Hand-over after the visit to the press-feed builder

They feed strip with a toothed belt that runs straight off the motor shaft, start and stop all day, and want a new AC servo motor with its own position encoder. Expect 12,000 a year, theirs and similar machines.

**Duty**
- 4.4 kW: 28.4 N m at 1500 rpm continuously, 71.6 N m for 3 s, 3000 rpm at most
- Their drive gives three-phase 200 V, 32.8 A rated and 84 A peak
- 1470 N radial and 490 N axial at the shaft's tip; bearings to last 10,000 h at 1500 rpm under both
- Still air up to 40 °C, no fan; class F insulation; encoder electronics no hotter than 85 °C
- Rotor balanced to G 2.5 with half a key

**It must fit**
- Mounting pad 180 mm square, with a bore for a spigot 114.3 mm across and 3.2 mm high, four M12 bolts on a 200 mm circle
- Shaft end 35 mm, standing out 79 mm, key 10 x 8 x 60, M12 thread in the end
- Power plug of the MS3102 pattern, shell size 22, four pins; ten-pin CM10 encoder plug
- Encoder: 24 bits a turn, incremental, serial on one pair, 5 V

**Room and mass**
- At most 205 mm behind the mounting face and 150 mm above the axis, without the mating plugs
- At most 20 kg, since one fitter lifts it

**Surroundings**
- Washed down: IP67 with the plugs mated, shaft opening excepted. Some buyers will want a shaft seal later, without new tooling.
- Old motors seize in their spigot bores. Fitters must get this one off without prying.

**Our side**
- Works cost no more than €380
- We are a motor works. We have nobody to lay coils by hand, and our fitting bench takes no joint with more than 0.1 mm of metal interference on the diameter.

The designer's answer:

**What the shaft and the heat ask for**

The belt pulls 1470 N at the tip, 79 mm in front of the mounting face, so it sets the bearings and the shaft. The 71.6 N m peak must pass from coils to pad and from magnets to key. Still air at 40 °C sets the cooling, and the encoder sits at the hot end.

**Twelve teeth wound in the open**

A distributed winding in a closed stator ring has its coils laid into the slots by hand, for which we have nobody, or drawn in with tooling made for that one stator. I wind single teeth instead, with the slot open on both sides, and join them into a ring afterwards. Twelve teeth face ten poles. Each tooth is a bonded stack of 140 sheets, 0.5 mm thick, and slides into the next by a round dovetail.

The stack is 70 mm long and the rotor 104 mm across, so rated torque needs 28.4 / (2 x π/4 x 0.104² x 0.070) = 24 kPa of shear in the gap. Each tooth carries 30 turns of 1.8 mm wire. Four coils a phase, in two parallel paths, give 60 turns in series. Each path carries 16.4 A, or 6.4 A/mm². I estimate 0.93 N m per ampere, which gives 30 N m at 32.8 A. At 3000 rpm that constant means 0.93/√3 x 314 = 169 V between lines, under the drive's 200 V at no load; the winding's voltage drop under current has yet to be added.

Moulded PPS insulators cap each tooth, and folded liners of polyester laminated with aramid paper cover its sides. They stand 2.5 mm beyond the stack. A strip of film lies in the six slots where two phases meet.

Behind the coils, a moulded carrier holds five levels of stamped copper bars with film between them: six coil links, a star bar and three phase bars. Sleeves soldered into the bars beforehand are crimped onto the coil ends, so no soldering heat comes near the winding.

**Holding the teeth when the frame is hot**

The frame must press the teeth together and carry off their heat. A die-cast barrel would need draft: at 1.5° over 92 mm, 2.4 mm a side to turn away. An extrusion has one section from end to end and a cheap die, so the cost aim favours 6063-T6. Its barrel is 173 mm across, with eight ribs flush with the 180 mm square. Four take the flange's M8 screws and four the rear bracket's.

Aluminium outgrows steel by 11 x 10⁻⁶ x 165 = 0.0018 mm/K. The bench's 0.1 mm of interference would be gone after 55 K, at 75 °C. I expect about 97 °C. So the frame goes on hot over a film of rigid epoxy, and both are cured at 150 °C. The joint is then free of stress only at 150 °C, and at 97 °C it keeps 53 x 0.0018 = 0.10 mm. Three spring pins clock the winding. The shrink widens the frame, so its ends, registers, threads and dowel holes are finished afterwards, with the winding capped. The price is that frame and stator are one spare part.

**Two castings and a path for the leads**

Flange and rear bracket are die-cast in A380 and turned where they fit. The extrusion cannot carry a connector block, so the block is cast with the rear bracket, at the cost of one slide in the die. The flange has an empty seat for a 45 x 62 x 8 seal, where the shaft is 45 mm thick. Four M6 holes, tapped through, let screws from behind push the motor off its machine.

**Belt pull on shaft and bearings**

The bearings' middles are 108.5 mm apart and the tip is 100.5 mm in front of the first. The rear one carries 1470 x 100.5/108.5 = 1360 N and the front one 2830 N. A 6209 (33 kN) in front lasts (33/2.83)³ million turns, about 17,500 h at 1500 rpm.

The rear bearing also takes 490 N of thrust and 200 N of preload, an equivalent load of 0.56 x 1360 + 1.65 x 690 = 1900 N. A 6206 (20 kN) lasts about 13,000 h. A 6205 (14 kN) would reach about half the target.

The rear bearing is fixed by a circlip and a screwed retainer. The front outer ring floats against a wave washer, so the 0.1 mm or so by which the housing outgrows the shaft stays out of the encoder's gap.

The shaft is C45. Where the 35 mm end meets the 45 mm seat, bending is 1470 x 76 / 4209 = 27 MPa. Tripled for the sharp corner, that is 80 MPa; C45 bears about 200 MPa in reversed bending. At peak torque the key presses on the pulley's hub with 4090 N over 50 x 3 mm, 27 MPa.

**Magnets in two rows from one die**

The core is 140 stamped sheets, keyed and bonded to the shaft. Cogging repeats every 6°, so two rows of ten magnets are staggered by 3°. The sheet's poles lie 1.5° beside its keyway, and the second row is the same sheet turned over. A second die would work against the cost aim.

At 3000 rpm each 32 g magnet pulls outward with about 156 N, which puts 24 MPa into the 0.3 mm glass-fibre band. The running gap is 0.7 mm.

G 2.5 allows 2.5/314 mm on about 6 kg, or 48 g mm. Each of the two stainless balance rings can give up about 120 g mm, by opening six neighbouring holes from 4 to 8 mm.

**Keeping the encoder cool**

A glass disc with 1024 lines, each divided by 16,384, gives 24 bits. It runs 0.8 mm from its sensor. With the die-cast cover straight on the rear bracket, I estimate the board at 93 °C. A PPS ring between the two, with stainless screws, leaves the cover cooler, to cool the encoder in turn. The estimate falls to 83 °C.

**Bought parts and leads**

Bearings, magnets, disc, lamp, sensor, receptacles and fasteners are bought. Four 4 mm² leads run up through the connector block, with enough slack to solder the receptacle 45 mm above its seat. The encoder's harness lies in a loop, so it can be plugged in with the cover off.

**Order of assembly and service**

1. Wind the teeth, join them, fit carrier and bars, varnish, and bond into the frame.
2. Build and balance the rotor, press on its bearings, and screw the rear bracket to it on the bench.
3. Guide both in from the rear, against the magnets' pull, and feed the leads up the block.
4. Close the front with wave washer and flange, then solder the power receptacle.
5. Fit the encoder, centre the disc by its track, store the pole offset, and close the cover.

Four M4 screws open the encoder for service.

**Check against the brief**

- Torque, peak torque and 3000 rpm: to be tested; the torque constant is an estimate, and the 73 N m expected at 84 A, where saturating iron lowers it, is only 2% over the need. If it falls short, the stack must grow.
- Bearing life: fatigue life met by calculation, about 13,000 h against 10,000 at the rear, the weaker one; the grease's life in the warm bearings is to be tested.
- Mounting face, shaft end and plugs: met; 180 mm square, spigot 114.29 x 3.2 mm, 13.5 mm holes on 200 mm; 35 x 79 mm, key 10 x 8 x 60, M12; MS3102 size 22 and CM10.
- Length behind the face: met, 184 mm of 205. Height above the axis: met, 134 mm of 150.
- Mass: met, 17.5 kg of 20.
- Class F: materials chosen for it; winding temperature to be tested.
- Encoder at 85 °C: to be tested. The estimate leaves 2 K and may be 10 K out. This is the weakest point of the design. If the board runs too hot, some of the 21 mm of length still free must go into a longer ring and cover.
- IP67: to be tested. The O-rings are squeezed by 22% and the flat gaskets by 20%. The shaft opening stays open until a seal is fitted.
- G 2.5 with half a key: to be tested on each rotor.
- Encoder: one serial pair and 5 V by design; the board's chips are not drawn yet, so 24 bits and accuracy are to be tested.
- Removal without prying: met, by the four jacking holes.
- A shaft seal later without new tooling: met, by the empty seat in the flange, 8.9 mm deep for the 8 mm seal.
- No hand-laid coils: met, the teeth are wound by machine. Metal interference at the frame: open; its nominal 0.1 mm is already the bench's limit, and must drop by the tolerances of bore and stack.
- €380: not costed; this must be done for 12,000 a year before release. The extruded frame, the single rotor die, the machine-wound teeth and the moulded insulators serve it.

design.py (build123d, millimetres) builds the pieces and their assembly, and ends with product, the parts list, where each made piece names the folder of its shop programs. Its other words: bodies: what moves as one, the first standing still; joins: how the copies of a body hold; joints: a tree, each at 0 in the pose drawn; cables: drawn only; order: each copy with the way it comes from, and how far; show: about six seconds of the product at work; stands: false if it is held, hung or bolted down; mounted: what a wall, door or bench holds; in_place: wound, tied or threaded where it sits; carries: the load of its use; yearly: how many are made in a year; spec: the ratings, loads, sizes and flows of such a product; drives: what moves each axis; tools: tool points with their payload. Part 1 of 2:

FILE: design.py
"""AC servo motor, 4.4 kW, 28.4 N m at 1500 rpm, with a 180 mm flange and a 24-bit incremental encoder.

Pieces are built with the motor's axis along z and y up; z grows from the mounting face to the rear.
"""

import functools
import math

from build123d import *


STOCK = 0.5  # left on cast faces that are machined
DRAFT = 1.5
CORE_DRAFT = 3
LEAD_IN = 0.5
M4_HOLE, M5_HOLE = 4.5, 5.5

FLANGE_SIDE = 180
FLANGE_T = 18
FLANGE_CORNER = 27
FLANGE_DRAFT = 1.2
BOLT_CIRCLE = 200
BOLT_HOLE = 13.5
BOLT_EDGE = 0.3
JACK_CIRCLE = 205
JACK_ANGLE = 52.5
JACK_THREAD = 6  # tapped through: screws from behind push the motor off its machine
JACK_SINK = 7
SPIGOT_D = 114.29
SPIGOT_H = 3.2
LAND_D = 125
LAND_DEPTH = 0.4
RELIEF_D = 155
RELIEF_DEPTH = 1.2
POCKET_D = 104
POCKET_FLOOR = 6
POCKET_RIB_W = 16
POCKET_RIB_AT = 3.5
POCKET_RIB_ANGLES = (30, 150, 270)
NOSE_D = 74
NOSE_AT = 0
SEAL_SEAT_D = 62  # takes an oil seal DIN 3760 45 x 62 x 8, which this version is sold without
SEAL_SEAT_L = 8.9
SEAL_LEAD_IN = (0.4, 1.1)  # across and along
SEAL_STOP_D = 56
NOTCH_W = 18
NOTCH_DEPTH = 12.5  # the screws' heads stay 0.9 below the mounting face
FLANGE_WALL = 4.5
FLANGE_RIBS = 8
RIB_T = 3
BLEND = 1  # in the castings' inside corners
RIM_WALL = 3.5  # round the pockets in the flange's back
BOLT_BOSS_D = 21
JACK_BOSS_D = 11
PAD_W = 6.5

# Frame
FRAME_L = 92
BARREL_D = 173
FRAME_RIB_W = 19
FRAME_RIB_OFF = 45
FRAME_RIB_EDGE = 1
FRAME_RIB_ROOT = 1.5
TIE_OUT = 80
TIE_THREAD = 8
TIE_HOLE = 9
TIE_DEPTH = 20
# The shrink widens the frame: its end faces, registers and the holes in its ribs are finished afterwards, true to the stator's bore
FRONT_REGISTER_D = 163
REAR_REGISTER_D = 168  # its O-ring lies outside the stator's key
REGISTER_L = 5
REGISTER_PLAY = 0.04
O_RING_CORD = 1.5
O_RING_GROOVE = (2, 1.15)  # width and depth
O_RING_AT = 2.5
DOWEL_D = 4
DOWEL_L = 8
DOWEL_OUT = 2.5
DOWEL_PRESS = 0.02
DOWEL_SOCKET = (4.1, 3)  # in each bracket: size and depth
DOWEL_HOLE = (DOWEL_D - DOWEL_PRESS, 5.5, 3.8, 6)  # in the frame: reamed size and depth, drilled size and depth
FRONT_TIES = [(TIE_OUT, FRAME_RIB_OFF), (-FRAME_RIB_OFF, TIE_OUT), (-TIE_OUT, -FRAME_RIB_OFF), (FRAME_RIB_OFF, -TIE_OUT)]
REAR_TIES = [(-x, y) for x, y in FRONT_TIES]
FRONT_DOWEL, REAR_DOWEL = REAR_TIES[1], FRONT_TIES[1]  # each in a rib whose screw comes from the other end

# Rear bracket, measured from its joint face
BRACKET_AT = FLANGE_T + FRAME_L
BRACKET_PARTING = 2.5
PLATE_T = 4.5
WEB_W = 64
EAR_T = 14.5
EAR_L = 24
BELL_D = (170, 160)
BELL_L = 34
BELL_EDGE = 4
BRACKET_WALL = 4
FIN_PITCH = 7
FIN_ROWS = range(-4, 7)  # they stop short of the ear
FIN_T = 2.5
FIN_DRAFT = 0.8
FIN_D = 172.6
FIN_END = 35.5
FIN_FOOT_D = 136
BLOCK_W = 42.6
BLOCK_L = 42
BLOCK_AT = 22
BLOCK_TOP = 112
BLOCK_EDGE = 1.8
BLOCK_DRAFT = 1
BLOCK_CHIN = 89
WELL = (35, 35, 13)  # sides and corner
LOBE_CIRCLE = 74
LOBE_D = 8
RETAINER_ANGLES = (0, 120, 240)
BASE_ANGLES = (60, 180, 300)
BASE_SCREW_DEPTH = 6.5
SEAT_D = (88, 101)  # the encoder cover's seat
SEAT_AT = 38
ENCODER_PILOT_D = 46
COVER_CIRCLE = 106
COVER_EAR_D = 11
COVER_SCREW_DEPTH = 7.5
EARTH_PLACE = (47, 30)  # radius and angle
EARTH_HEADING = 310
EARTH_AT = 23
EARTH_FACE = 12
EARTH_DEPTH = 8

# Insulating ring: it keeps the bracket's heat out of the encoder cover, so that the cover cools the encoder
BARRIER_L = 6.8
BARRIER_WALL = 3.5
BARRIER_WEB = (0.8, 2)  # start and thickness; it carries the lip that pilots in the bracket
BARRIER_RIB_T = 2  # one at each ear centres the cover's lip

# Encoder cover
MOTOR_L = 184
COVER_GASKET_T = 1.5
COVER_STOP = (7, 1.2)  # a pad under each screw holds the gasket's squeeze at 20%
BARRIER_AT = BRACKET_AT + SEAT_AT + COVER_STOP[1]
COVER_AT = BARRIER_AT + BARRIER_L + COVER_STOP[1]
COVER_L = MOTOR_L - COVER_AT
COVER_D = 91
COVER_WALL = 3
COVER_FLANGE_T = 4
COVER_LIP = 4
LIP_PLAY = 0.3
COVER_BOSS_W = 26
COVER_BOSS_TOP = 51
COVER_CHANNEL = (11, 5.3)  # width and depth
COVER_PORT_D = 14

# Receptacles: MS3102 shell size 22 for power, CM10-R10P for the encoder
GASKET_T = 1
GASKET_GAP = 0.8
POWER_FLANGE = (41.3, 2.5)
POWER_SCREWS = 31.8
POWER_THREAD_D = 34.9  # 1 3/8-18 UNEF
POWER_PITCH = 25.4 / 18
POWER_TOP = 134
POWER_PINS = 10.6
POWER_CUP = 15  # below the flange
SIGNAL_AT = 172
SIGNAL_FLANGE = (23, 2.5)
SIGNAL_SCREWS = 17
SIGNAL_TAIL = 8
RECEPTACLE_SCREW_DEPTH = 6.5

# Power leads of 4 mm2
LEAD_D = 3.5
LEAD_BEND = 11
LEAD_LANES = {"V": (61, 133.2), "W": (66.5, 129.5), "earth": (56, 130)}  # radius and z at which they go round the rear bearing's boss

# Bearings: bore, outside, width, the lands of the inner and the outer ring, and the balls' size
FRONT_BEARING = (45, 85, 19, 57.6, 73.4, 11.9)  # 6209-2Z/C3
REAR_BEARING = (30, 62, 16, 40.4, 52.4, 9.5)  # 6206-2Z/C3
FRONT_BEARING_AT = 12
REAR_BEARING_AT = 122
SEAT_PRESS = 0.007  # the middle of k5; with clearance C3 the warm bearings keep 4 to 7 microns of play
HOUSING_PLAY = 0.02  # H7
WAVE_WASHER = (74, 84.5, 0.8, 2)  # bore, outside, strip, working height
WAVES = 4
CIRCLIP = (28.6, 1.5, 1.6)  # DIN 471: groove, thickness, groove's width
RETAINER = (39, 86, 5)  # before it is screwed on, the shaft's neck centres it and the collar keeps it by the bearing
RETAINER_RECESS = (54, 1)  # clears the bearing's inner ring and shield
RETAINER_GAP = 1  # to the collar
RETAINER_DOWEL_ANGLE = 270  # its dowel keeps the threads before the bracket's holes
RETAINER_DOWEL_SOCKET = (DOWEL_SOCKET[0], 3.5)
RETAINER_NIP = 0.2  # the outer ring stands so far out of its boss, so that the retainer clamps it

# Shaft
SHAFT_D = 35.005  # 35 +0.01/0
SHAFT_OUT = 79
SHAFT_END_L = 76
SHAFT_THREAD = (12, 25)  # M12
CENTRE = 1.2  # the 60 degree countersinks, in thread sizes
KEY = (10, 8, 60, 5)  # DIN 6885 A: width, height, length, keyway's depth
KEY_AT = -46
KEY_PRESS = 0.02  # keyways P9
CORE_KEY = (16, 10, 63, 6)
CORE_SEAT_D = 56
CORE_PLAY = 0.04
RING_SEAT_D = 52
RING_PRESS = 0.05
RING_SEAT_L = 3.5
COLLAR_D = 46
NECK_D = 38
STUB_D = 12
STUB_FROM, STUB_TO = 142, 152
STUB_THREAD = (5, 11)

# Stator: twelve tooth segments
TEETH = 12
STACK_AT = 34.5
STACK_L = 70
SHEET_T = 0.5
STATOR_D = 165
STATOR_SHRINK = 0.1  # metal to metal; the film of epoxy that is cured in the hot gap adds to it, so that the warm frame still presses the teeth together
STATOR_KEY = (5, 16, 1)  # slotted spring pins, mostly in the teeth and partly in the frame: size, length and wall
KEY_TEETH = (0, 5, 8)  # unevenly spaced, they clock the winding
STATOR_KEY_R = 81.3
STATOR_KEY_HOLE = (STATOR_KEY[0], 22.5, 4.8, 23)  # in the frame: reamed size and depth, drilled size and depth; boring opens it to a groove
STATOR_BORE = 106
STATOR_TURN = -30
TOOTH_W = 16
SLOT_FROM, SLOT_TO = 54.8, 72
TIP_W = 24.6
TIP_AT = 53
JOINT_RIB = (78.6, 1.9)  # radius at which it lies, and its own
JOINT_NECK = 1.1  # the rib's middle lies so far past the joint: a round dovetail, which makes the twelve teeth one ring until the frame is on
JOINT_PLAY = 0.01
PEG_D = 2.4
PEG_L = 3
PEGS = [(-5, 75.5), (5, 75.5)]
LINER_T = 0.25
LINER_BEND = 0.3
LINER_OVER = 2.5  # with its thickness, 2.75 of creepage from wire to core
LINER_STOP = (12, 0.1)  # a lip on the insulator at each end of the liner: its length, and the play under it
LINER_REACH = (13.8, 18.5)  # from the tooth's middle, at the tip and at the yoke
GUIDE_T = 1.3
GUIDE_H = 13
GUIDE_W = (25, 34)
GUIDE_DRAFT = 0.6
INSULATOR_FOOT = 1.2
WINDING_D = 155
SEPARATOR = (55, 74.4)  # radii of the strip of film in each slot where two phases meet

# Coil: 30 turns in four layers
WIRE_D = 1.8
ENAMEL = 0.02
WIRE_PITCH = 1.85
WIRE_BEND = 2.7
LAYER_ROWS = [range(0, 9), range(8, -1, -1), range(0, 9), range(6, -1, -1)]  # counted from the yoke
TAIL_JOG = 2  # keeps the bare bars 3 off the rear bracket
TAIL_END = 130.5

# Connection ring: five levels of flat bars between films
CARRIER_AT = STACK_AT + STACK_L + GUIDE_H
CARRIER_T = 2
CARRIER_BORE = 106.4  # the rotor goes in through it
CARRIER_RIM_T = 1.5
CARRIER_PILOT = (150.6, 2)  # bore and length
BAR_T = 1
BAR_R = 61
BAR_W = 8
TAB_W = 4.8
SLEEVE = (2.6, 5)  # outside and length
SLEEVE_HOLE = 2.7
LUG = (70.5, 62.4, 7, 2.6)  # radius, angle from the bar's first tooth, width, hole
FILM_T = 0.5
FILM_D = (110, 136)
PHASE_TEETH = (11, 3, 7)  # a phase bar joins the start of this coil to that of the fifth after it
STAR_TEETH = (1, 2, 5, 6, 9, 10)

# Rotor: ten poles in two staggered rows
POLES = 10
CORE_D = 94
CORE_RIB = (2.2, 1)
CORE_HOLES = (78, 5)
CORE_RELIEF = 6.3  # the hole opposite the key is larger, and offsets the room that the key leaves in its keyway
CORE_KEYWAY = 4.3
STAGGER = 3
ROTOR_D = 104
MAGNET_W = 26.8
MAGNET_CROWN = 30
MAGNET_L = 34.8
BAND_T = 0.3
RING_T = 2.5
RING_HOLES = (82, 4, 12)  # circle, size and number; drilled out as needed, to 8 at most, they take 120 g mm off each ring: G 2.5, with half an output key

# Encoder
BASE_AT = BRACKET_AT + BELL_L
BASE_T = 2.5
BASE_WALL = 2
BASE_PILOT = 2.5
BASE_PLAY = 0.1
BASE_PEG = (2.9, 2)  # the base seats one way only
BASE_PEG_PLACE = (28, 90)  # radius and angle
BASE_PEG_SOCKET = (3.1, 2.5)
SHROUD_D = 47
POST_CIRCLE = 54
POST_D = 5.6
POST_CORE = (2.6, 5.5)
POST_HOLE = (1.8, 8.6)
BOARD_SCREW_L = 9.5
POST_ANGLES = (30, 150, 270)
LOCATOR_CIRCLE = 52  # two pegs, unevenly spaced, put the board's sensor over the lamp
LOCATOR_ANGLES = (180, 330)
LOCATOR = (3.6, 2, 2.1)  # post, peg, and the board's hole
HUB_AT = 143
HUB_D = 24
HUB_FLANGE = (28, 2)
HUB_PILOT = (14, 2)
HUB_PLAY = 0.02
HUB_LAND = (23, 0.1)  # the disc lies on this land; outside it is a gap for elastic adhesive
HUB_PIN = (3, 20)  # it passes through the hub into the disc's slot, and sets the disc's angle to the poles
HUB_PIN_PLACE = (0, 9.2)
HUB_PIN_HOLE = (HUB_PIN[0] - DOWEL_PRESS, 6, 2.8, 6.5)  # in the shaft: reamed size and depth, drilled size and depth
HUB_PIN_SOCKET = 3.1
DISC_AT = 155
DISC = (44, 1)
DISC_FLOAT = 0.1  # round pilot and pin, so that the disc can be centred by its track
TRACK = (19, 210)  # radius of the code track, and the angle at which it is read
LAMP = (5, 4)
LAMP_AT = 150
SENSOR = (8, 6, 2.8)
SENSOR_GAP = 0.8
BOARD_AT = DISC_AT + DISC[1] + SENSOR_GAP + SENSOR[2]
BOARD_D = 62
BOARD_T = 1.6
BOARD_BORE = 12
BOARD_HOLE = 2.4
HARNESS_SOCKET = (22, 90, 5)  # radius, angle, ways
LAMP_SOCKET = (24, TRACK[1], 2)
SOCKET_PITCH = 2
SOCKET_H = 6
PLUG_H = 8

PITCH = {3: 0.5, 4: 0.7, 5: 0.8, 6: 1, 8: 1.25, 12: 1.75}
OVER = Rot(0, 180, 0)
ON_BASE = (Align.CENTER, Align.CENTER, Align.MIN)
SHEETS = round(STACK_L / SHEET_T)
TOOTH_ANGLE = 360 / TEETH
STACK_END = STACK_AT + STACK_L
SEAL_STOP_AT = NOSE_AT + SEAL_SEAT_L
WAVE_SEAT_AT = FRONT_BEARING_AT - WAVE_WASHER[3]
FRONT_BOSS_END = FRONT_BEARING_AT + FRONT_BEARING[2] - 1
REAR_BOSS_AT = REAR_BEARING_AT + RETAINER_NIP - BRACKET_AT
RETAINER_AT = REAR_BEARING_AT - RETAINER[2]
REAR_SHOULDER = REAR_BEARING_AT + REAR_BEARING[2] - BRACKET_AT
BRACKET_FLOOR = BELL_L - BRACKET_WALL


def polar(radius, angle):
    return radius * math.cos(math.radians(angle)), radius * math.sin(math.radians(angle))


def turned(point, angle):
    return polar(math.hypot(*point), math.degrees(math.atan2(point[1], point[0])) + angle)


def slope(length, angle):
    return length * math.tan(math.radians(angle))


def square_holes(pitch):
    return [(x * pitch / 2, y * pitch / 2) for x, y in ((1, 1), (-1, 1), (-1, -1), (1, -1))]


def on_top(y, z):
    """A plane on top of the motor, facing up; its y points to the front."""
    return Plane((0, y, z), x_dir=(1, 0, 0), z_dir=(0, 1, 0))


def half_section(*points):
    """What is revolved about z: corners as (radius, z), or (radius, z, fillet)."""
    with BuildSketch(Plane.XZ) as section:
        Polygon(*[p[:2] for p in points], align=None)
        for r, z, radius in (p for p in points if len(p) == 3):
            fillet(section.vertices().sort_by_distance((r, z, 0))[0], radius)
    return section.sketch


def sharp_corners(sketch):
    """The vertices at which two edges meet at an angle."""
    corners = []
    for vertex in sketch.vertices():
        a, b = (edge.tangent_at(Vector(vertex)) for edge in sketch.edges() if min((Vector(end) - Vector(vertex)).length for end in edge.vertices()) < 0.001)
        corners += [vertex] * (a.cross(b).length > 0.05)
    return corners


def tap_drill(d, depth):
    """Size and full depth of the drill for a coarse thread that is tapped so deep."""
    return round(d - PITCH[d], 1), depth + 2 * PITCH[d]


def blind_hole(d, depth, drill, drilled):
    """A tapped or reamed hole from z = 0 down, with the run-out and the point of its drill."""
    with BuildPart() as hole:
        revolve(half_section((0, 0), (d / 2, 0), (d / 2, -depth), (drill / 2, -depth), (drill / 2, -drilled), (0, -drilled - slope(drill / 2, 31))))
    return hole.part


def tapped_hole(d, depth):
    return blind_hole(d, depth, *tap_drill(d, depth))


def from_front(places, z):
    return [Pos(*p, z) * OVER for p in places]


BOLT_HOLES = [polar(BOLT_CIRCLE / 2, 45 + 90 * k) for k in range(4)]
JACK_HOLES = [polar(JACK_CIRCLE / 2, JACK_ANGLE + 90 * k) for k in range(4)]
NOTCHES = [Rot(0, 0, 90 * k) * Pos(TIE_OUT + NOTCH_W / 2, FRAME_RIB_OFF) for k in range(4)]
EAR_ROOTS = [turned((71.5, -50), 90 * k) for k in range(4)]
COVER_HOLES = [polar(COVER_CIRCLE / 2, 45 + 90 * k) for k in range(4)]
RETAINER_HOLES = [polar(LOBE_CIRCLE / 2, a) for a in RETAINER_ANGLES]
BASE_HOLES = [polar(LOBE_CIRCLE / 2, a) for a in BASE_ANGLES]
POSTS = [polar(POST_CIRCLE / 2, a) for a in POST_ANGLES]
LOCATORS = [polar(LOCATOR_CIRCLE / 2, a) for a in LOCATOR_ANGLES]
RETAINER_DOWEL = polar(LOBE_CIRCLE / 2, RETAINER_DOWEL_ANGLE)
KEY_GROOVES = [polar(STATOR_KEY_R, 90 + STATOR_TURN + TOOTH_ANGLE * k) for k in KEY_TEETH]


# ---------------------------------------------------------------- housing

def register_outline(d, face, way):
    """A bracket's spigot, from the joint face to its tip, with the O-ring's groove and a lead-in."""
    r, (width, depth) = (d - REGISTER_PLAY) / 2, O_RING_GROOVE
    near, far = O_RING_AT - width / 2, O_RING_AT + width / 2
    steps = [(r, 0), (r, near), (r - depth, near), (r - depth, far), (r, far), (r, REGISTER_L - LEAD_IN), (r - LEAD_IN, REGISTER_L)]
    return [(radius, face + way * z) for radius, z in steps]


@functools.cache
def flange_room():
    """The hollow behind the flange, less the bearing's boss and its ribs."""
    boss, mouth, back = FRONT_BEARING[1] / 2 + FLANGE_WALL, FRONT_REGISTER_D / 2 - 3, FRONT_BOSS_END + 2
    deep, shallow, step = RELIEF_DEPTH + FLANGE_WALL, POCKET_FLOOR + FLANGE_WALL, POCKET_D / 2 + FLANGE_WALL
    with BuildPart() as room:
        revolve(half_section((boss, back), (boss + 1, shallow, 2), (step - 1, shallow, 2), (step + 1, deep, 2), (mouth - 1, deep, 2), (mouth + 0.5, back)))
        with BuildSketch(Plane.XY.offset(FLANGE_T + 1)):
            with PolarLocations((boss + mouth) / 2, FLANGE_RIBS):
                Rectangle(mouth - boss + 6, RIB_T)
        extrude(amount=-FLANGE_T, taper=-CORE_DRAFT, mode=Mode.SUBTRACT)
        fillet(room.edges(Select.NEW), BLEND)
    return room.part


@functools.cache
def rim_pockets():
    """Cored into the back of the rim, between the bosses and the pads that the frame's ribs stand on."""
    side, corner = FLANGE_SIDE - 2 * RIM_WALL, FLANGE_CORNER - RIM_WALL
    with BuildPart() as pockets:
        with BuildSketch() as outline:
            RectangleRounded(side, side, corner)
            Circle(FRONT_REGISTER_D / 2 + 1, mode=Mode.SUBTRACT)
            with PolarLocations(BOLT_CIRCLE / 2, 4, 45):
                Circle(BOLT_BOSS_D / 2, mode=Mode.SUBTRACT)
                Rectangle(2 * BOLT_BOSS_D, RIB_T, mode=Mode.SUBTRACT)
                Rectangle(BOLT_BOSS_D, BOLT_BOSS_D / 2, align=(Align.MIN, Align.CENTER), mode=Mode.SUBTRACT)
            with Locations(NOTCHES):
                SlotCenterToCenter(NOTCH_W, NOTCH_W + 2 * RIM_WALL - 1, mode=Mode.SUBTRACT)
            for k in range(4):
                with Locations(Rot(0, 0, 90 * k) * Pos(*FRONT_DOWEL)):
                    Rectangle(PAD_W, 2 * FRAME_RIB_W, mode=Mode.SUBTRACT)
                with Locations(Rot(0, 0, 90 * k) * Pos(*JACK_HOLES[0]) * Pos(0, JACK_BOSS_D / 2)):
                    SlotCenterToCenter(JACK_BOSS_D, JACK_BOSS_D, 90, mode=Mode.SUBTRACT)
            fillet(sharp_corners(outline.sketch), 1.2)
        extrude(amount=FLANGE_T + STOCK - FLANGE_WALL, taper=2.6)
    return pockets.part


@functools.cache
def flange_pocket():
    """The pocket round the shaft, less its three ribs."""
    rim, nose, front = POCKET_D / 2, NOSE_D / 2, -SPIGOT_H - 2 * STOCK
    seat, stop, floor = SEAL_SEAT_D / 2 - STOCK, SEAL_STOP_D / 2 - STOCK, SEAL_STOP_AT - STOCK
    with BuildPart() as pocket:
        revolve(half_section((0, front), (rim, front), (rim - 0.6, POCKET_FLOOR, 1.5), (nose + 0.3, POCKET_FLOOR, 1), (nose, NOSE_AT, 0.8),
                             (seat + 0.2, NOSE_AT), (seat - 0.3, floor, 0.8), (stop, floor), (stop - 0.3, WAVE_SEAT_AT + STOCK), (0, WAVE_SEAT_AT + STOCK)))
        with BuildSketch(Plane.XY.offset(POCKET_RIB_AT)):
            with Locations([Location(polar((rim + nose) / 2, a), a) for a in POCKET_RIB_ANGLES]):
                Rectangle(rim - nose + 5, POCKET_RIB_W)
        extrude(amount=POCKET_FLOOR - POCKET_RIB_AT + 1, taper=-10, mode=Mode.SUBTRACT)
        fillet(pocket.edges(Select.NEW), 0.8)
    return pocket.part


@functools.cache
def flange_casting():
    back, tip = FLANGE_T + STOCK, FLANGE_T + REGISTER_L + STOCK
    register, spigot, bore = FRONT_REGISTER_D / 2 + STOCK, SPIGOT_D / 2 + STOCK, FRONT_BEARING[1] / 2 - STOCK
    boss = FRONT_BEARING[1] / 2 + FLANGE_WALL + 2
    with BuildPart() as casting:
        with BuildSketch(Plane.XY.offset(back)):
            RectangleRounded(FLANGE_SIDE, FLANGE_SIDE, FLANGE_CORNER)
        extrude(amount=-back - STOCK, taper=FLANGE_DRAFT)
        revolve(half_section((0, -SPIGOT_H - STOCK), (spigot, -SPIGOT_H - STOCK), (spigot + 0.2, 0), (register + 0.2, back), (register, tip),
                             (boss, tip), (boss, FRONT_BOSS_END + STOCK), (0, FRONT_BOSS_END + STOCK)))
        # the relief ring in the mounting face
        revolve(half_section((LAND_D / 2 - 0.3, -1), (RELIEF_D / 2 + 0.2, -1), (RELIEF_D / 2 - 0.2, RELIEF_DEPTH), (LAND_D / 2 + 0.1, RELIEF_DEPTH)), mode=Mode.SUBTRACT)
        add(flange_pocket(), mode=Mode.SUBTRACT)
        add(flange_room(), mode=Mode.SUBTRACT)
        mirror(rim_pockets(), Plane.XY.offset(back / 2), mode=Mode.SUBTRACT)
        # cored bearing seat
        revolve(half_section((0, WAVE_SEAT_AT + STOCK), (bore - 0.8, WAVE_SEAT_AT + STOCK, 0.8), (bore, FRONT_BOSS_END + 1), (0, FRONT_BOSS_END + 1)), mode=Mode.SUBTRACT)
        # notches for the screws' heads, open to the side
        with BuildSketch(Plane.XY.offset(NOTCH_DEPTH)):
            with Locations(NOTCHES):
                SlotCenterToCenter(NOTCH_W, NOTCH_W - 1)
        extrude(amount=-NOTCH_DEPTH - 1, taper=-2.5, mode=Mode.SUBTRACT)
        # cored bolt holes and jacking holes
        for places, d in ((BOLT_HOLES, BOLT_HOLE - 0.6), (JACK_HOLES, JACK_THREAD - 1.3)):
            with BuildSketch(Plane.XY.offset(-STOCK)):
                with Locations(places):
                    Circle(d / 2)
            extrude(amount=back + STOCK, taper=2.3, mode=Mode.SUBTRACT)
    return casting.part


def seal_seat_outline():
    """(radius, z) from before the mouth to the shoulder that stops the seal."""
    seat, (across, along) = SEAL_SEAT_D / 2, SEAL_LEAD_IN
    return [(seat + 2 * across, NOSE_AT - along), (seat, NOSE_AT + along), (seat, SEAL_STOP_AT), (SEAL_STOP_D / 2 - 1, SEAL_STOP_AT)]


def make_front_flange():
    far, spigot = FLANGE_SIDE, SPIGOT_D / 2
    bore, stop, boss = (FRONT_BEARING[1] + HOUSING_PLAY) / 2, SEAL_STOP_D / 2, FRONT_BEARING[1] / 2 + FLANGE_WALL + 2
    with BuildPart() as flange:
        add(flange_casting())
        # turned from the front: mounting face, land, spigot and seal seat
        revolve(half_section((0, -10), (far, -10), (far, 0), (LAND_D / 2 + 1, 0), (LAND_D / 2 + 1, LAND_DEPTH), (spigot, LAND_DEPTH, 0.2),
                             (spigot, LEAD_IN - SPIGOT_H), (spigot - LEAD_IN, -SPIGOT_H), (0, -SPIGOT_H)), mode=Mode.SUBTRACT)
        revolve(half_section(*seal_seat_outline(), (0, SEAL_STOP_AT), (0, -SPIGOT_H)), mode=Mode.SUBTRACT)
        # turned from the rear: joint face, register, bearing seat and the shoulder's bore
        revolve(half_section((far, 40), (far, FLANGE_T), *register_outline(FRONT_REGISTER_D, FLANGE_T, 1), (boss, FLANGE_T + REGISTER_L), (boss, FRONT_BOSS_END),
                             (bore + LEAD_IN, FRONT_BOSS_END), (bore, FRONT_BOSS_END - LEAD_IN), (bore, WAVE_SEAT_AT, 0.2), (stop, WAVE_SEAT_AT), (stop, 0), (0, 0), (0, 40)),
                mode=Mode.SUBTRACT)
        with Locations(from_front(BOLT_HOLES, 0)):
            CounterSinkHole(BOLT_HOLE / 2, BOLT_HOLE / 2 + BOLT_EDGE, counter_sink_angle=90)
        with Locations(FRONT_TIES):
            Hole(TIE_HOLE / 2)
        with Locations(from_front(JACK_HOLES, 0)):
            CounterSinkHole(JACK_THREAD / 2, JACK_SINK / 2, counter_sink_angle=90)
        with Locations((*FRONT_DOWEL, FLANGE_T)):
            Cylinder(DOWEL_SOCKET[0] / 2, 2 * DOWEL_SOCKET[1], mode=Mode.SUBTRACT)
    return flange.part


def frame_outline(z=0, webs=False):
    """The barrel with its eight ribs; the rear bracket's plate has a web at each side as well."""
    with BuildSketch(Plane.XY.offset(z)) as outline:
        Circle(BARREL_D / 2)
        with GridLocations(2 * FRAME_RIB_OFF, 0, 2, 1):
            Rectangle(FRAME_RIB_W, FLANGE_SIDE)
        with GridLocations(0, 2 * FRAME_RIB_OFF, 1, 2):
            Rectangle(FLANGE_SIDE, FRAME_RIB_W)
        if webs:
            Rectangle(FLANGE_SIDE, WEB_W)
        corners = outline.vertices()
        tips = [v for v in corners if max(abs(v.X), abs(v.Y)) > FLANGE_SIDE / 2 - 0.01]
        roots = [v for v in corners if v not in tips and min(abs(v.X), abs(v.Y)) > 1]
        if webs:
            fillet(tips + roots, FRAME_RIB_EDGE)
        else:
            fillet(tips, FRAME_RIB_EDGE)
            fillet([outline.vertices().sort_by_distance(v)[0] for v in roots], FRAME_RIB_ROOT)
    return outline.sketch


def make_frame():
    front, seat, rear = FRONT_REGISTER_D / 2, STATOR_D / 2, REAR_REGISTER_D / 2
    shoulder, mouth = STACK_AT - FLANGE_T, STACK_END - FLANGE_T
    with BuildPart() as frame:
        extrude(frame_outline(), FRAME_L)
        # the bore, with a shoulder for the stator
        revolve(half_section((0, 0), (front + LEAD_IN, 0), (front, 2 * LEAD_IN), (front, shoulder), (seat, shoulder), (seat, mouth - 2 * LEAD_IN),
                             (seat + LEAD_IN, mouth), (rear, mouth), (rear, FRAME_L - 2 * LEAD_IN), (rear + LEAD_IN, FRAME_L), (0, FRAME_L)), mode=Mode.SUBTRACT)
        with Locations([(*p, FRAME_L) for p in KEY_GROOVES]):  # each under a rib, for the stator's keys
            add(blind_hole(*STATOR_KEY_HOLE), mode=Mode.SUBTRACT)
        with Locations(*from_front(FRONT_TIES, 0), *[(*p, FRAME_L) for p in REAR_TIES]):
            add(tapped_hole(TIE_THREAD, TIE_DEPTH), mode=Mode.SUBTRACT)
        with Locations(*from_front([FRONT_DOWEL], 0), (*REAR_DOWEL, FRAME_L)):
            add(blind_hole(*DOWEL_HOLE), mode=Mode.SUBTRACT)
    return frame.part


def cover_outline(z, bore=0):
    """The joints between rear bracket, insulating ring and encoder cover: a ring with four ears."""
    with BuildSketch(Plane.XY.offset(z)) as outline:
        Circle(SEAT_D[1] / 2)
        with Locations(COVER_HOLES):
            Circle(COVER_EAR_D / 2)
        fillet([v for v in outline.vertices() if min(abs(v.X), abs(v.Y)) > 1 and math.hypot(v.X, v.Y) < SEAT_D[1] / 2 + 0.01], 2)
        if bore:
            Circle(bore / 2, mode=Mode.SUBTRACT)
    return outline.sketch


@functools.cache
def bracket_room():
    """The hollow of the rear bracket, less the bearing's boss, its lobes and ribs and the screws' bosses."""
    mouth, front, top = REAR_REGISTER_D / 2 - BRACKET_WALL, -REGISTER_L - 2 * STOCK, REAR_BOSS_AT - STOCK
    bore, boss = REAR_BEARING[1] / 2 - STOCK, REAR_BEARING[1] / 2 + FLANGE_WALL
    with BuildPart() as room:
        revolve(half_section((0, front), (mouth, front), (mouth - 0.9, BRACKET_FLOOR / 2), (mouth - 2.7, BRACKET_FLOOR, 3), (boss + 1, BRACKET_FLOOR, 1.5), (boss, top),
                             (bore, top), (bore - 0.7, REAR_SHOULDER - STOCK, 0.8), (0, REAR_SHOULDER - STOCK)))
        with BuildSketch(Plane.XY.offset(BRACKET_FLOOR - 4.5)):
            with PolarLocations((boss + mouth) / 2, 6):
                Rectangle(mouth - boss, RIB_T)
        extrude(amount=6, taper=-5, mode=Mode.SUBTRACT)
        fillet(room.edges(Select.NEW), BLEND)
        for places, d, start in (([*RETAINER_HOLES, RETAINER_DOWEL], LOBE_D, top), (BASE_HOLES, LOBE_D, BRACKET_FLOOR - 6.5), (COVER_HOLES, LOBE_D, BRACKET_FLOOR - 5.5),
                                 ([polar(*EARTH_PLACE)], LOBE_D + 2, EARTH_AT - STOCK)):
            with BuildSketch(Plane.XY.offset(start)):
                with Locations(places):
                    Circle(d / 2)
            extrude(amount=BRACKET_FLOOR + 1 - start, taper=-CORE_DRAFT, mode=Mode.SUBTRACT)
            fillet(room.edges(Select.NEW), BLEND)
    return room.part


def chin(inside=False):
    """What lies under the slanted back of the connector block, seen from the side. Inside, the slope ends level with the hollow's floor, so that the leads pass no edge."""
    rear, drop = BLOCK_AT + BLOCK_L / 2 - inside * BRACKET_WALL * math.sqrt(2), 30
    knee = rear - BRACKET_FLOOR + STOCK
    foot = [(BLOCK_CHIN - drop, rear - knee - slope(drop - knee, DRAFT)), (BLOCK_CHIN - knee, rear - knee)] if inside else [(BLOCK_CHIN - drop, rear - drop)]
    with BuildSketch(Plane.YZ) as wedge:
        Polygon(*foot, (BLOCK_CHIN + drop, rear + drop), (BLOCK_CHIN - drop, rear + drop), align=None)
    return wedge.sketch


@functools.cache
def bracket_well():
    """The way for the leads through the connector block."""
    with BuildPart() as well:
        with BuildSketch(on_top(BLOCK_TOP + 2, BLOCK_AT)):
            RectangleRounded(*WELL)
        extrude(amount=-BLOCK_L, taper=DRAFT)
        extrude(chin(inside=True), BLOCK_W, both=True, mode=Mode.SUBTRACT)
    return well.part


@functools.cache
def connector_block():
    top, foot = BLOCK_TOP + STOCK + slope(BLOCK_L, BLOCK_DRAFT), BELL_D[1] / 2 - 8
    with BuildPart() as block:
        with BuildSketch(Plane.XY.offset(BRACKET_PARTING)) as face:
            with Locations((0, (top + foot) / 2)):
                Rectangle(BLOCK_W, top - foot)
        extrude(face.sketch, BLOCK_AT + BLOCK_L / 2 - BRACKET_PARTING, taper=BLOCK_DRAFT)
        fillet(block.faces().sort_by(Axis.Z)[-1].edges().sort_by(Axis.X)[::3], BLOCK_EDGE)
        extrude(face.sketch, BLOCK_AT - BLOCK_L / 2 - BRACKET_PARTING, taper=BLOCK_DRAFT)
        fillet(block.faces().sort_by(Axis.Z)[0].edges().sort_by(Axis.X)[::3], BLOCK_EDGE - 0.4)
        extrude(chin(), BLOCK_W, both=True, mode=Mode.SUBTRACT)
    return block.part


@functools.cache
def cooling_fins():
    """The fins of one side: tapered plates, trimmed to the barrel's round."""
    with BuildPart() as fins:
        with BuildSketch(Plane.XY.offset(BRACKET_PARTING)):
            with Locations([(FIN_D / 2 - 20, FIN_PITCH * row) for row in FIN_ROWS]):
                Rectangle(50, FIN_T)
        extrude(amount=FIN_END, taper=FIN_DRAFT)
        revolve(half_section((FIN_FOOT_D / 2, BRACKET_PARTING + 1), (FIN_D / 2, BRACKET_PARTING + 1), (FIN_D / 2 - 0.5, FIN_END, 2), (FIN_FOOT_D / 2 + 6, FIN_END),
                             (FIN_FOOT_D / 2, BELL_L - 1)), mode=Mode.INTERSECT)
    return fins.part


@functools.cache
def bracket_ear():
    with BuildPart() as ear:
        with BuildSketch(Plane.XY.offset(BRACKET_PARTING)):
            with Locations(((FLANGE_SIDE - EAR_L) / 2, -FRAME_RIB_OFF)):
                RectangleRounded(EAR_L, FRAME_RIB_W, FRAME_RIB_EDGE)
        extrude(amount=EAR_T - BRACKET_PARTING, taper=DRAFT)
        fillet(ear.faces().sort_by(Axis.Z)[-1].edges(), 0.6)
    return ear.part


@functools.cache
def bracket_casting():
    register, tip, floor = REAR_REGISTER_D / 2 + STOCK, -REGISTER_L - STOCK, BELL_L + STOCK
    seat, pilot = SEAT_D[0] / 2 - STOCK, ENCODER_PILOT_D / 2 - STOCK
    with BuildPart() as casting:
        extrude(frame_outline(BRACKET_PARTING, webs=True), PLATE_T - BRACKET_PARTING, taper=DRAFT)
        extrude(frame_outline(BRACKET_PARTING, webs=True), -BRACKET_PARTING - STOCK, taper=DRAFT)
        revolve(half_section((0, tip), (register, tip), (register + 0.2, 0), (BELL_D[0] / 2, PLATE_T), (BELL_D[1] / 2, BELL_L, BELL_EDGE), (0, BELL_L)))
        fillet(casting.edges(Select.NEW), 0.8)
        with PolarLocations(0, 4):
            add(bracket_ear())
        with PolarLocations(0, 2):
            add(cooling_fins())
        add(connector_block())
        # the encoder cover's seat and the encoder's pilot
        extrude(cover_outline(BELL_L - 1), SEAT_AT + STOCK - BELL_L + 1, taper=DRAFT)
        fillet(casting.edges(Select.NEW), BLEND)
        revolve(half_section((0, REAR_SHOULDER - STOCK), (pilot - 0.5, REAR_SHOULDER - STOCK), (pilot, floor), (seat - 0.4, floor, 0.8), (seat, SEAT_AT + 1), (0, SEAT_AT + 1)),
                mode=Mode.SUBTRACT)
        add(bracket_room(), mode=Mode.SUBTRACT)
        add(bracket_well(), mode=Mode.SUBTRACT)
        # cored: the ears' holes and roots, and a lead for each drill that enters a boss
        for places, d, start, depth in ((REAR_TIES, TIE_HOLE - 0.6, EAR_T, -EAR_T - STOCK), (EAR_ROOTS, 4.4, -STOCK, 11), (RETAINER_HOLES, M4_HOLE - 0.3, floor, -12),
                                        (COVER_HOLES, 3, SEAT_AT + STOCK, -8), ([polar(*EARTH_PLACE)], 3.8, EARTH_AT - STOCK, 9),
                                        ([RETAINER_DOWEL], 3.6, REAR_BOSS_AT - STOCK, 10), ([RETAINER_DOWEL], M4_HOLE - 0.3, floor, -9)):
            with BuildSketch(Plane.XY.offset(start)):
                with Locations(places):
                    Circle(d / 2)
            extrude(amount=depth, taper=CORE_DRAFT, mode=Mode.SUBTRACT)
    return casting.part


def make_rear_bracket():
    far, bore, pilot, seat = FLANGE_SIDE, (REAR_BEARING[1] + HOUSING_PLAY) / 2, ENCODER_PILOT_D / 2, SEAT_D[0] / 2
    lobes = (LOBE_CIRCLE + LOBE_D) / 2 + 1
    with BuildPart() as bracket:
        add(bracket_casting())
        # turned from the front: joint face, register, bearing seat and the encoder's pilot
        revolve(half_section((far, -10), (far, 0), *register_outline(REAR_REGISTER_D, 0, -1), (lobes, -REGISTER_L), (lobes, REAR_BOSS_AT), (bore + LEAD_IN, REAR_BOSS_AT),
                             (bore, REAR_BOSS_AT + LEAD_IN), (bore, REAR_SHOULDER, 0.2), (pilot, REAR_SHOULDER), (pilot, SEAT_AT), (0, SEAT_AT), (0, -10)), mode=Mode.SUBTRACT)
        # turned from the rear: the seats of the encoder and its cover
        revolve(half_section((0, BELL_L - LEAD_IN), (pilot, BELL_L - LEAD_IN), (pilot + LEAD_IN, BELL_L), (seat, BELL_L, 0.2), (seat, SEAT_AT - LEAD_IN), (seat + LEAD_IN, SEAT_AT),
                             (FIN_FOOT_D / 2, SEAT_AT), (FIN_FOOT_D / 2, SEAT_AT + 2), (0, SEAT_AT + 2)), mode=Mode.SUBTRACT)
        with BuildSketch(on_top(BLOCK_TOP, BLOCK_AT)):
            Rectangle(2 * BLOCK_W, 2 * BLOCK_L)
        extrude(amount=3, mode=Mode.SUBTRACT)
        with Locations(on_top(BLOCK_TOP, BLOCK_AT)):
            with Locations(square_holes(POWER_SCREWS)):
                add(tapped_hole(3, RECEPTACLE_SCREW_DEPTH), mode=Mode.SUBTRACT)
        with Locations((0, 0, EAR_T)):
            with Locations(REAR_TIES):
                Hole(TIE_HOLE / 2, EAR_T)
        with Locations((0, 0, BELL_L)):
            with Locations(RETAINER_HOLES):
                Hole(M4_HOLE / 2, BELL_L)
            with Locations(BASE_HOLES):
                add(tapped_hole(3, BASE_SCREW_DEPTH), mode=Mode.SUBTRACT)
        with Locations((0, 0, SEAT_AT)):
            with Locations(COVER_HOLES):
                add(tapped_hole(4, COVER_SCREW_DEPTH), mode=Mode.SUBTRACT)
        with Locations(from_front([polar(*EARTH_PLACE)], EARTH_AT)):  # a bare spot face and an M5 thread for the earth lead
            Cylinder(EARTH_FACE / 2, 2, align=ON_BASE, mode=Mode.SUBTRACT)
            add(tapped_hole(5, EARTH_DEPTH), mode=Mode.SUBTRACT)
        with Locations(REAR_DOWEL):
            Cylinder(DOWEL_SOCKET[0] / 2, 2 * DOWEL_SOCKET[1], mode=Mode.SUBTRACT)
        for place, z, (d, depth) in ((RETAINER_DOWEL, REAR_BOSS_AT, RETAINER_DOWEL_SOCKET), (polar(*BASE_PEG_PLACE), BELL_L, BASE_PEG_SOCKET)):
            with Locations((*place, z)):
                Cylinder(d / 2, 2 * depth, mode=Mode.SUBTRACT)
    return bracket.part


@functools.cache
def cover_casting():
    outer, lip = COVER_D / 2, (SEAT_D[0] - LIP_PLAY) / 2
    inner, top = outer - COVER_WALL - 0.3, COVER_BOSS_TOP + STOCK + slope(COVER_L, DRAFT)
    with BuildPart() as casting:
        extrude(cover_outline(0), COVER_FLANGE_T, taper=DRAFT)
        revolve(half_section((0, -COVER_LIP), (lip - LEAD_IN, -COVER_LIP), (lip - 0.1, LEAD_IN - COVER_LIP), (lip, 0), (outer + 2, 0), (outer + 2, COVER_FLANGE_T),
                             (outer, COVER_FLANGE_T, 1.2), (outer - 0.8, COVER_L, 4), (0, COVER_L)))
        with BuildSketch():
            with Locations((0, top)):
                Rectangle(COVER_BOSS_W, top - inner + 8, align=(Align.CENTER, Align.MAX))
        extrude(amount=COVER_L, taper=DRAFT)
        revolve(half_section((0, -COVER_LIP), (inner, -COVER_LIP), (inner - 1.1, COVER_L - COVER_WALL, 2), (0, COVER_L - COVER_WALL)), mode=Mode.SUBTRACT)
        with BuildSketch(Plane.XY.offset(-COVER_LIP)):  # the boss is cored between its screws
            with Locations((0, inner)):
                RectangleRounded(COVER_CHANNEL[0], 2 * COVER_CHANNEL[1], 2.5)
        extrude(amount=COVER_L + COVER_LIP - COVER_WALL - 1, taper=1.6, mode=Mode.SUBTRACT)
        with BuildSketch():
            with Locations(COVER_HOLES):
                Circle(COVER_STOP[0] / 2)
        extrude(amount=-COVER_STOP[1], taper=2 * CORE_DRAFT)
        with BuildSketch(Plane.XY.offset(-COVER_STOP[1])):
            with Locations(COVER_HOLES):
                Circle(M4_HOLE / 2 - 0.1)
        extrude(amount=COVER_STOP[1] + COVER_FLANGE_T, taper=-CORE_DRAFT - 1, mode=Mode.SUBTRACT)
    return casting.part


def make_encoder_cover():
    with BuildPart() as cover:
        add(cover_casting())
        with BuildSketch(on_top(COVER_BOSS_TOP, COVER_L / 2)):
            Rectangle(2 * COVER_BOSS_W, 2 * COVER_L)
        extrude(amount=3, mode=Mode.SUBTRACT)
        with Locations(on_top(COVER_BOSS_TOP, SIGNAL_AT - COVER_AT)):
            Hole(COVER_PORT_D / 2, 15)
            with Locations(square_holes(SIGNAL_SCREWS)):
                add(tapped_hole(3, RECEPTACLE_SCREW_DEPTH), mode=Mode.SUBTRACT)
    return cover.part


def make_insulating_ring():
    (under, web), (pad, pad_h) = BARRIER_WEB, COVER_STOP
    seat, lip, inner = SEAT_D[0] / 2, (SEAT_D[0] - LIP_PLAY) / 2, SEAT_D[1] / 2 - BARRIER_WALL
    with BuildPart() as ring:
        extrude(cover_outline(0), BARRIER_L, taper=1)
        # the relief beside the sealing land, the lip, and the bore
        revolve(half_section((0, 0), (inner, 0), (inner - under, under), (0, under)), mode=Mode.SUBTRACT)
        revolve(half_section((0, -COVER_LIP), (lip - LEAD_IN, -COVER_LIP), (lip - 0.05, LEAD_IN - COVER_LIP), (lip, under, 0.5), (lip + 1, under), (lip + 1, under + web), (0, under + web)))
        revolve(half_section((0, -COVER_LIP), (lip - web - 0.1, -COVER_LIP), (lip - web, under + web, 1), (inner, under + web, 0.8), (inner + 0.1, BARRIER_L), (0, BARRIER_L)),
                mode=Mode.SUBTRACT)
        with BuildSketch(Plane.XY.offset(under + web)):
            with PolarLocations(seat, len(COVER_HOLES), 45):
                Rectangle(inner - seat + 1, BARRIER_RIB_T, align=(Align.MIN, Align.CENTER))
        extrude(amount=BARRIER_L - under - web - LEAD_IN, taper=0.6)
        fillet(ring.edges(Select.NEW), 0.4)
        with BuildSketch():  # the pads that hold the gasket's squeeze
            with Locations(COVER_HOLES):
                Circle(pad / 2)
        extrude(amount=-pad_h, taper=CORE_DRAFT)
        with BuildSketch(Plane.XY.offset(-pad_h)):
            with Locations(COVER_HOLES):
                Circle(M4_HOLE / 2)
        extrude(amount=pad_h + BARRIER_L, taper=-1, mode=Mode.SUBTRACT)
    return ring.part


def make_cover_gasket():
    with BuildPart() as gasket:
        extrude(cover_outline(0, SEAT_D[0] + 0.4), COVER_GASKET_T)
        with Locations(COVER_HOLES):
            Hole(COVER_STOP[0] / 2 + 0.2)
    return gasket.part


def make_bearing_retainer():
    bore, outside, thickness = RETAINER
    with BuildPart() as retainer:
        Cylinder(outside / 2, thickness, align=ON_BASE)
        with Locations((0, 0, thickness)):
            CounterBoreHole(bore / 2, RETAINER_RECESS[0] / 2, RETAINER_RECESS[1])
        with Locations(RETAINER_HOLES):
            Hole(2)
        with Locations(RETAINER_DOWEL):
            Hole(DOWEL_HOLE[0] / 2)
    return retainer.part


# ---------------------------------------------------------------- stator; each tooth points along y

def stator_sheet_outline():
    half, far = TOOTH_ANGLE / 2, STATOR_D / 2 + 5
    side = [(TIP_W / 2, 40), (TIP_W / 2, TIP_AT), (TOOTH_W / 2, SLOT_FROM), (TOOTH_W / 2, SLOT_TO), (slope(SLOT_TO, half), SLOT_TO), (slope(far, half), far)]
    with BuildSketch() as outline:
        Polygon(*side, *[(-x, y) for x, y in reversed(side)], align=None)
        Circle((STATOR_D + STATOR_SHRINK) / 2, mode=Mode.INTERSECT)
        Circle(STATOR_BORE / 2, mode=Mode.SUBTRACT)
        fillet([v for v in outline.vertices() if abs(v.X) < TIP_W / 2 + 0.01], 0.4)
        rib, groove = (turned((JOINT_RIB[0], JOINT_NECK), 90 + way * half) for way in (1, -1))
        with Locations(rib):  # a rib on one side slides along the axis into the next segment's groove
            Circle(JOINT_RIB[1])
        with Locations(groove):
            Circle(JOINT_RIB[1] + JOINT_PLAY, mode=Mode.SUBTRACT)
        fillet([v for v in outline.vertices() if min(math.dist((v.X, v.Y), p) for p in (rib, groove)) < JOINT_RIB[1] + 0.1], 0.3)
        with Locations(PEGS):
            Circle(PEG_D / 2 + 0.05, mode=Mode.SUBTRACT)
        with Locations((0, STATOR_KEY_R)):  # the winder holds each tooth by this groove, and three keep a key in it
            Circle(STATOR_KEY[0] / 2, mode=Mode.SUBTRACT)
        fillet(outline.vertices().group_by(Axis.Y)[-1], 0.25)
    return outline.sketch


def make_stator_sheet():
    with BuildPart() as sheet:
        extrude(stator_sheet_outline(), SHEET_T)
    return sheet.part


def make_slot_liner():
    with BuildPart() as liner:
        with BuildSketch(Plane.XY.offset(-LINER_OVER)) as channel:
            x, t = TOOTH_W / 2, LINER_T
            tip, yoke = LINER_REACH
            Polygon((x, SLOT_FROM), (tip, SLOT_FROM), (tip, SLOT_FROM + t), (x + t, SLOT_FROM + t), (x + t, SLOT_TO - t), (yoke, SLOT_TO - t), (yoke, SLOT_TO), (x, SLOT_TO), align=None)
            fillet(channel.vertices().group_by(Axis.X)[1], LINER_BEND)
            fillet(channel.vertices().group_by(Axis.X)[0], LINER_BEND + t)
        extrude(amount=STACK_L + 2 * LINER_OVER)
    return liner.part


def make_phase_separator():  # as long as the coils' guides
    with BuildPart() as separator:
        with BuildSketch():
            RectangleRounded(SEPARATOR[1] - SEPARATOR[0], STACK_L + 2 * GUIDE_H, 1)
        extrude(amount=FILM_T)
    return separator.part


def wire_place(layer, row, side):
    return side * (TOOTH_W / 2 + LINER_T + WIRE_PITCH * (layer + 0.5)), SLOT_TO - LINER_T - WIRE_PITCH * (row + 0.5)


COIL_START = (wire_place(0, 0, 1)[0], wire_place(0, 0, 1)[1] + TAIL_JOG)
COIL_FINISH = wire_place(len(LAYER_ROWS) - 1, LAYER_ROWS[-1][-1], -1)

def make_tooth_insulator():
    saddle, slot = LINER_OVER + WIRE_BEND - WIRE_D / 2, SLOT_TO - SLOT_FROM
    with BuildPart() as insulator:
        with BuildSketch():
            with Locations((0, SLOT_FROM + slot / 2)):
                Rectangle(TOOTH_W, slot + GUIDE_T)
        extrude(amount=saddle)
        fillet(insulator.faces().sort_by(Axis.Z)[-1].edges().filter_by(Axis.Y), 1.5)
        with BuildSketch(Plane.XZ.offset(-SLOT_FROM - slot / 2)):  # the lips that stop the liners
            with Locations((0, LINER_OVER)):
                RectangleRounded(TOOTH_W + 2 * LINER_T, 2 * (saddle - LINER_OVER) - 0.1, 1.7)
            with Locations((0, LINER_OVER + LINER_STOP[1])):
                Rectangle(2 * TOOTH_W, saddle, align=(Align.CENTER, Align.MAX), mode=Mode.SUBTRACT)
        extrude(amount=LINER_STOP[0] / 2, both=True)
        with BuildSketch():  # a window keeps the walls even
            with Locations((0, SLOT_FROM + slot / 2)):
                RectangleRounded(TOOTH_W - 4, slot - 2, 1)
        extrude(amount=saddle, taper=-1, mode=Mode.SUBTRACT)
        with BuildSketch():  # the foot on the yoke
            with Locations((0, SLOT_TO)):
                Rectangle(GUIDE_W[1], 10, align=(Align.CENTER, Align.MIN))
            Circle(WINDING_D / 2, mode=Mode.INTERSECT)
        extrude(amount=INSULATOR_FOOT, taper=GUIDE_DRAFT)
        with BuildSketch():  # inner and outer coil guide, the outer one with a notch at each side for the coil's start
            with Locations((0, SLOT_FROM - GUIDE_T / 2)):
                Rectangle(GUIDE_W[0], GUIDE_T)
            with Locations((0, SLOT_TO + GUIDE_T / 2)):
                Rectangle(GUIDE_W[1], GUIDE_T)
                with GridLocations(2 * COIL_START[0], 0, 2, 1):
                    Rectangle(WIRE_D + 0.8, 2 * GUIDE_T, mode=Mode.SUBTRACT)
        extrude(amount=GUIDE_H, taper=GUIDE_DRAFT)
        with BuildSketch():
            with Locations(PEGS):
                Circle(PEG_D / 2)
        extrude(amount=-PEG_L, taper=1)
    return insulator.part


def coil_corners():
    """The wire's way as (corner, bend radius): it steps a row at the front end, and climbs a layer at the rear."""
    turns = [(layer, a, b) for layer, rows in enumerate(LAYER_ROWS) for a, b in zip(rows, rows[1:])]
    bend = lambda layer: WIRE_BEND + WIRE_PITCH * layer
    tail, jog = TAIL_END - STACK_AT, STACK_L + LINER_OVER + slope(WIRE_BEND, 22.5)
    corners = [((*COIL_START, tail), 0), ((*COIL_START, jog + TAIL_JOG), WIRE_BEND), ((*wire_place(0, 0, 1), jog), WIRE_BEND)]
    for (layer, down, up), after in zip(turns, [*turns[1:], None]):
        front = -LINER_OVER - bend(layer)
        corners += [((*wire_place(layer, down, 1), front), bend(layer)), ((*wire_place(layer, up, -1), front), bend(layer))]
        if after:
            rear = STACK_L + LINER_OVER + bend(after[0])
            corners += [((*wire_place(layer, up, -1), rear), bend(layer)), ((*wire_place(after[0], after[1], 1), rear), bend(after[0]))]
    return [(Vector(p), radius) for p, radius in [*corners, ((*COIL_FINISH, tail), 0)]]


def make_coil():  # enamelled wire, class F
    corners = coil_corners()
    with BuildPart() as coil:
        with BuildLine() as way:
            here = corners[0][0]
            for (before, _), (corner, radius), (after, _) in zip(corners, corners[1:], corners[2:]):
                come, go = (corner - before).normalized(), (after - corner).normalized()
                leg = slope(radius, come.get_angle(go) / 2)
                Line(here, corner - come * leg)
                here = corner + go * leg
                TangentArc(corner - come * leg, here, tangent=come)
            Line(here, corners[-1][0])
        with BuildSketch(Plane.XY.offset(corners[0][0].Z)):
            with Locations(COIL_START):
                Circle(WIRE_D / 2 + ENAMEL)
        sweep(path=way.wire())
    return coil.part


def make_connection_carrier():
    inner, outer, top = CARRIER_BORE / 2, WINDING_D / 2, CARRIER_T + 4 * (BAR_T + FILM_T)
    rim, pilot, skirt = inner + CARRIER_RIM_T, CARRIER_PILOT[0] / 2, CARRIER_PILOT[1]
    with BuildPart() as carrier:
        # the skirt goes over the coil guides, and the rim centres the films
        revolve(half_section((inner, 0), (pilot, 0), (pilot + 0.4, -skirt), (outer - 0.1, -skirt), (outer, 0), (outer - 0.05, CARRIER_T),
                             (rim, CARRIER_T, 0.5), (rim - 0.15, top), (inner + 0.15, top)))
        with Locations([turned(tail, TOOTH_ANGLE * k) for tail in (COIL_START, COIL_FINISH) for k in range(TEETH)]):
            Hole(WIRE_D / 2 + 0.2)
    return carrier.part


def bar_outline(tail, teeth, lug=False):
    """An arc of flat copper, with a tab out to that tail of each of these coils."""
    ends = [(turned(tail, TOOTH_ANGLE * k), TAB_W, SLEEVE_HOLE) for k in teeth]
    first = math.degrees(math.atan2(ends[0][0][1], ends[0][0][0]))
    ends += [(polar(LUG[0], 90 + LUG[1]), *LUG[2:])] * lug
    with BuildSketch() as outline:
        SlotArc(Edge.make_three_point_arc(*[polar(BAR_R, first + TOOTH_ANGLE * (teeth[-1] - teeth[0]) * f) for f in (0, 0.5, 1)]), BAR_W)
        for (x, y), width, hole in ends:
            radius, angle = math.hypot(x, y), math.degrees(math.atan2(y, x))
            with Locations(polar((radius + BAR_R) / 2, angle)):
                SlotCenterToCenter(radius - BAR_R, width, angle)
            with Locations((x, y)):
                Circle(hole / 2, mode=Mode.SUBTRACT)
    return outline.sketch


def make_coil_link():
    with BuildPart() as link:
        extrude(bar_outline(COIL_FINISH, (0, 1)), BAR_T)
    return link.part


def make_star_bar():
    with BuildPart() as bar:
        extrude(bar_outline(COIL_START, STAR_TEETH), BAR_T)
    return bar.part


def make_phase_bar():
    with BuildPart() as bar:
        extrude(bar_outline(COIL_START, (0, 5), lug=True), BAR_T)
    return bar.part


def make_crimp_sleeve():  # as crimped, through the enamel
    with BuildPart() as sleeve:
        Cylinder(SLEEVE[0] / 2, SLEEVE[1], align=ON_BASE)
        Hole(WIRE_D / 2)
    return sleeve.part


def make_insulating_film():
    with BuildPart() as film:
        Cylinder(FILM_D[1] / 2, FILM_T, align=ON_BASE)
        Hole(FILM_D[0] / 2)
    return film.part


# ---------------------------------------------------------------- rotor

def shaft_steps():
    """Diameter, start and end of each step, from the front."""
    core_end, bearing_end = STACK_AT + STACK_L, FRONT_BEARING_AT + FRONT_BEARING[2]
    ends = [(SHAFT_D, SHAFT_END_L - SHAFT_OUT), (FRONT_BEARING[0] + SEAT_PRESS, bearing_end), (RING_SEAT_D + RING_PRESS, STACK_AT), (CORE_SEAT_D - CORE_PLAY, core_end),
            (RING_SEAT_D + RING_PRESS, core_end + RING_SEAT_L), (COLLAR_D, RETAINER_AT - RETAINER_GAP), (NECK_D, REAR_BEARING_AT),
            (REAR_BEARING[0] + SEAT_PRESS, STUB_FROM), (STUB_D - HUB_PLAY, STUB_TO)]
    return [(d, start, end) for (d, end), start in zip(ends, [-SHAFT_OUT, *(end for _, end in ends)])]


def shaft_outline():
    """(radius, z) from the front to the rear, with a lead-in on each step."""
    points = []
    for d, start, end in shaft_steps():
        r, edge = d / 2, 2 * LEAD_IN if start < 0 else LEAD_IN
        points += [(r - edge, start), (r, start + edge)] if start <= STACK_AT else [(r, start)]
        points += [(r, end - LEAD_IN), (r - LEAD_IN, end)] if end > STACK_AT else [(r, end)]
    return points


def make_shaft():
    with BuildPart() as shaft:
        revolve(half_section((0, -SHAFT_OUT), *shaft_outline(), (0, STUB_TO)))
        with BuildSketch(Plane.XY.offset(REAR_BEARING_AT + REAR_BEARING[2])):  # the circlip's groove
            Circle(NECK_D / 2)
            Circle(CIRCLIP[0] / 2, mode=Mode.SUBTRACT)
        extrude(amount=CIRCLIP[2], mode=Mode.SUBTRACT)
        for (width, height, length, depth), d, at in ((KEY, SHAFT_D, KEY_AT), (CORE_KEY, CORE_SEAT_D, STACK_AT + STACK_L / 2)):
            with BuildSketch(on_top(d / 2 - depth, at)):
                SlotOverall(length, width - KEY_PRESS, 90)
            extrude(amount=height, mode=Mode.SUBTRACT)
        with Locations((*HUB_PIN_PLACE, STUB_FROM)):
            add(blind_hole(*HUB_PIN_HOLE), mode=Mode.SUBTRACT)
        # tapped ends, countersunk for the centres
        for (thread, depth), end in ((SHAFT_THREAD, Location((0, 0, -SHAFT_OUT), (180, 0, 0))), (STUB_THREAD, Pos(0, 0, STUB_TO))):
            with Locations(end):
                add(tapped_hole(thread, depth), mode=Mode.SUBTRACT)
                Cone(0, CENTRE * thread / 2, slope(CENTRE * thread / 2, 60), align=(Align.CENTER, Align.CENTER, Align.MAX), mode=Mode.SUBTRACT)
    return shaft.part


def rotor_sheet_outline():
    """The poles lie half the stagger beside the keyway, so that the second row is the same sheet turned over."""
    with BuildSketch() as outline:
        Circle(CORE_D / 2)
        with PolarLocations(CORE_D / 2, POLES, 90 + 180 / POLES + STAGGER / 2):
            RectangleRounded(2 * CORE_RIB[1], CORE_RIB[0], 0.3)
        Circle(CORE_SEAT_D / 2, mode=Mode.SUBTRACT)
        with Locations((0, CORE_SEAT_D / 2)):
            RectangleRounded(CORE_KEY[0] + 0.04, 2 * CORE_KEYWAY, 0.4, mode=Mode.SUBTRACT)
        with PolarLocations(CORE_HOLES[0] / 2, POLES, 90):
            Circle(CORE_HOLES[1] / 2, mode=Mode.SUBTRACT)
        with Locations((0, -CORE_HOLES[0] / 2)):
            Circle(CORE_RELIEF / 2, mode=Mode.SUBTRACT)
    return outline.sketch


def make_rotor_sheet():
    with BuildPart() as sheet:
        extrude(rotor_sheet_outline(), SHEET_T)
    return sheet.part


def make_magnet():
    with BuildPart() as magnet:
        with BuildSketch():
            with Locations((0, ROTOR_D / 2 - MAGNET_CROWN)):
                Circle(MAGNET_CROWN)
            Rectangle(MAGNET_W, 2 * ROTOR_D, mode=Mode.INTERSECT)
            Circle(CORE_D / 2, mode=Mode.SUBTRACT)
        extrude(amount=MAGNET_L)
    return magnet.part


def make_magnet_band():
    with BuildPart() as band:
        Cylinder(ROTOR_D / 2 + BAND_T, STACK_L, align=ON_BASE)
        Hole(ROTOR_D / 2)
    return band.part


def make_balance_ring():
    circle, size, count = RING_HOLES
    with BuildPart() as ring:
        Cylinder(CORE_D / 2, RING_T, align=ON_BASE)
        Hole(RING_SEAT_D / 2)
        with PolarLocations(circle / 2, count):
            Hole(size / 2)
    return ring.part
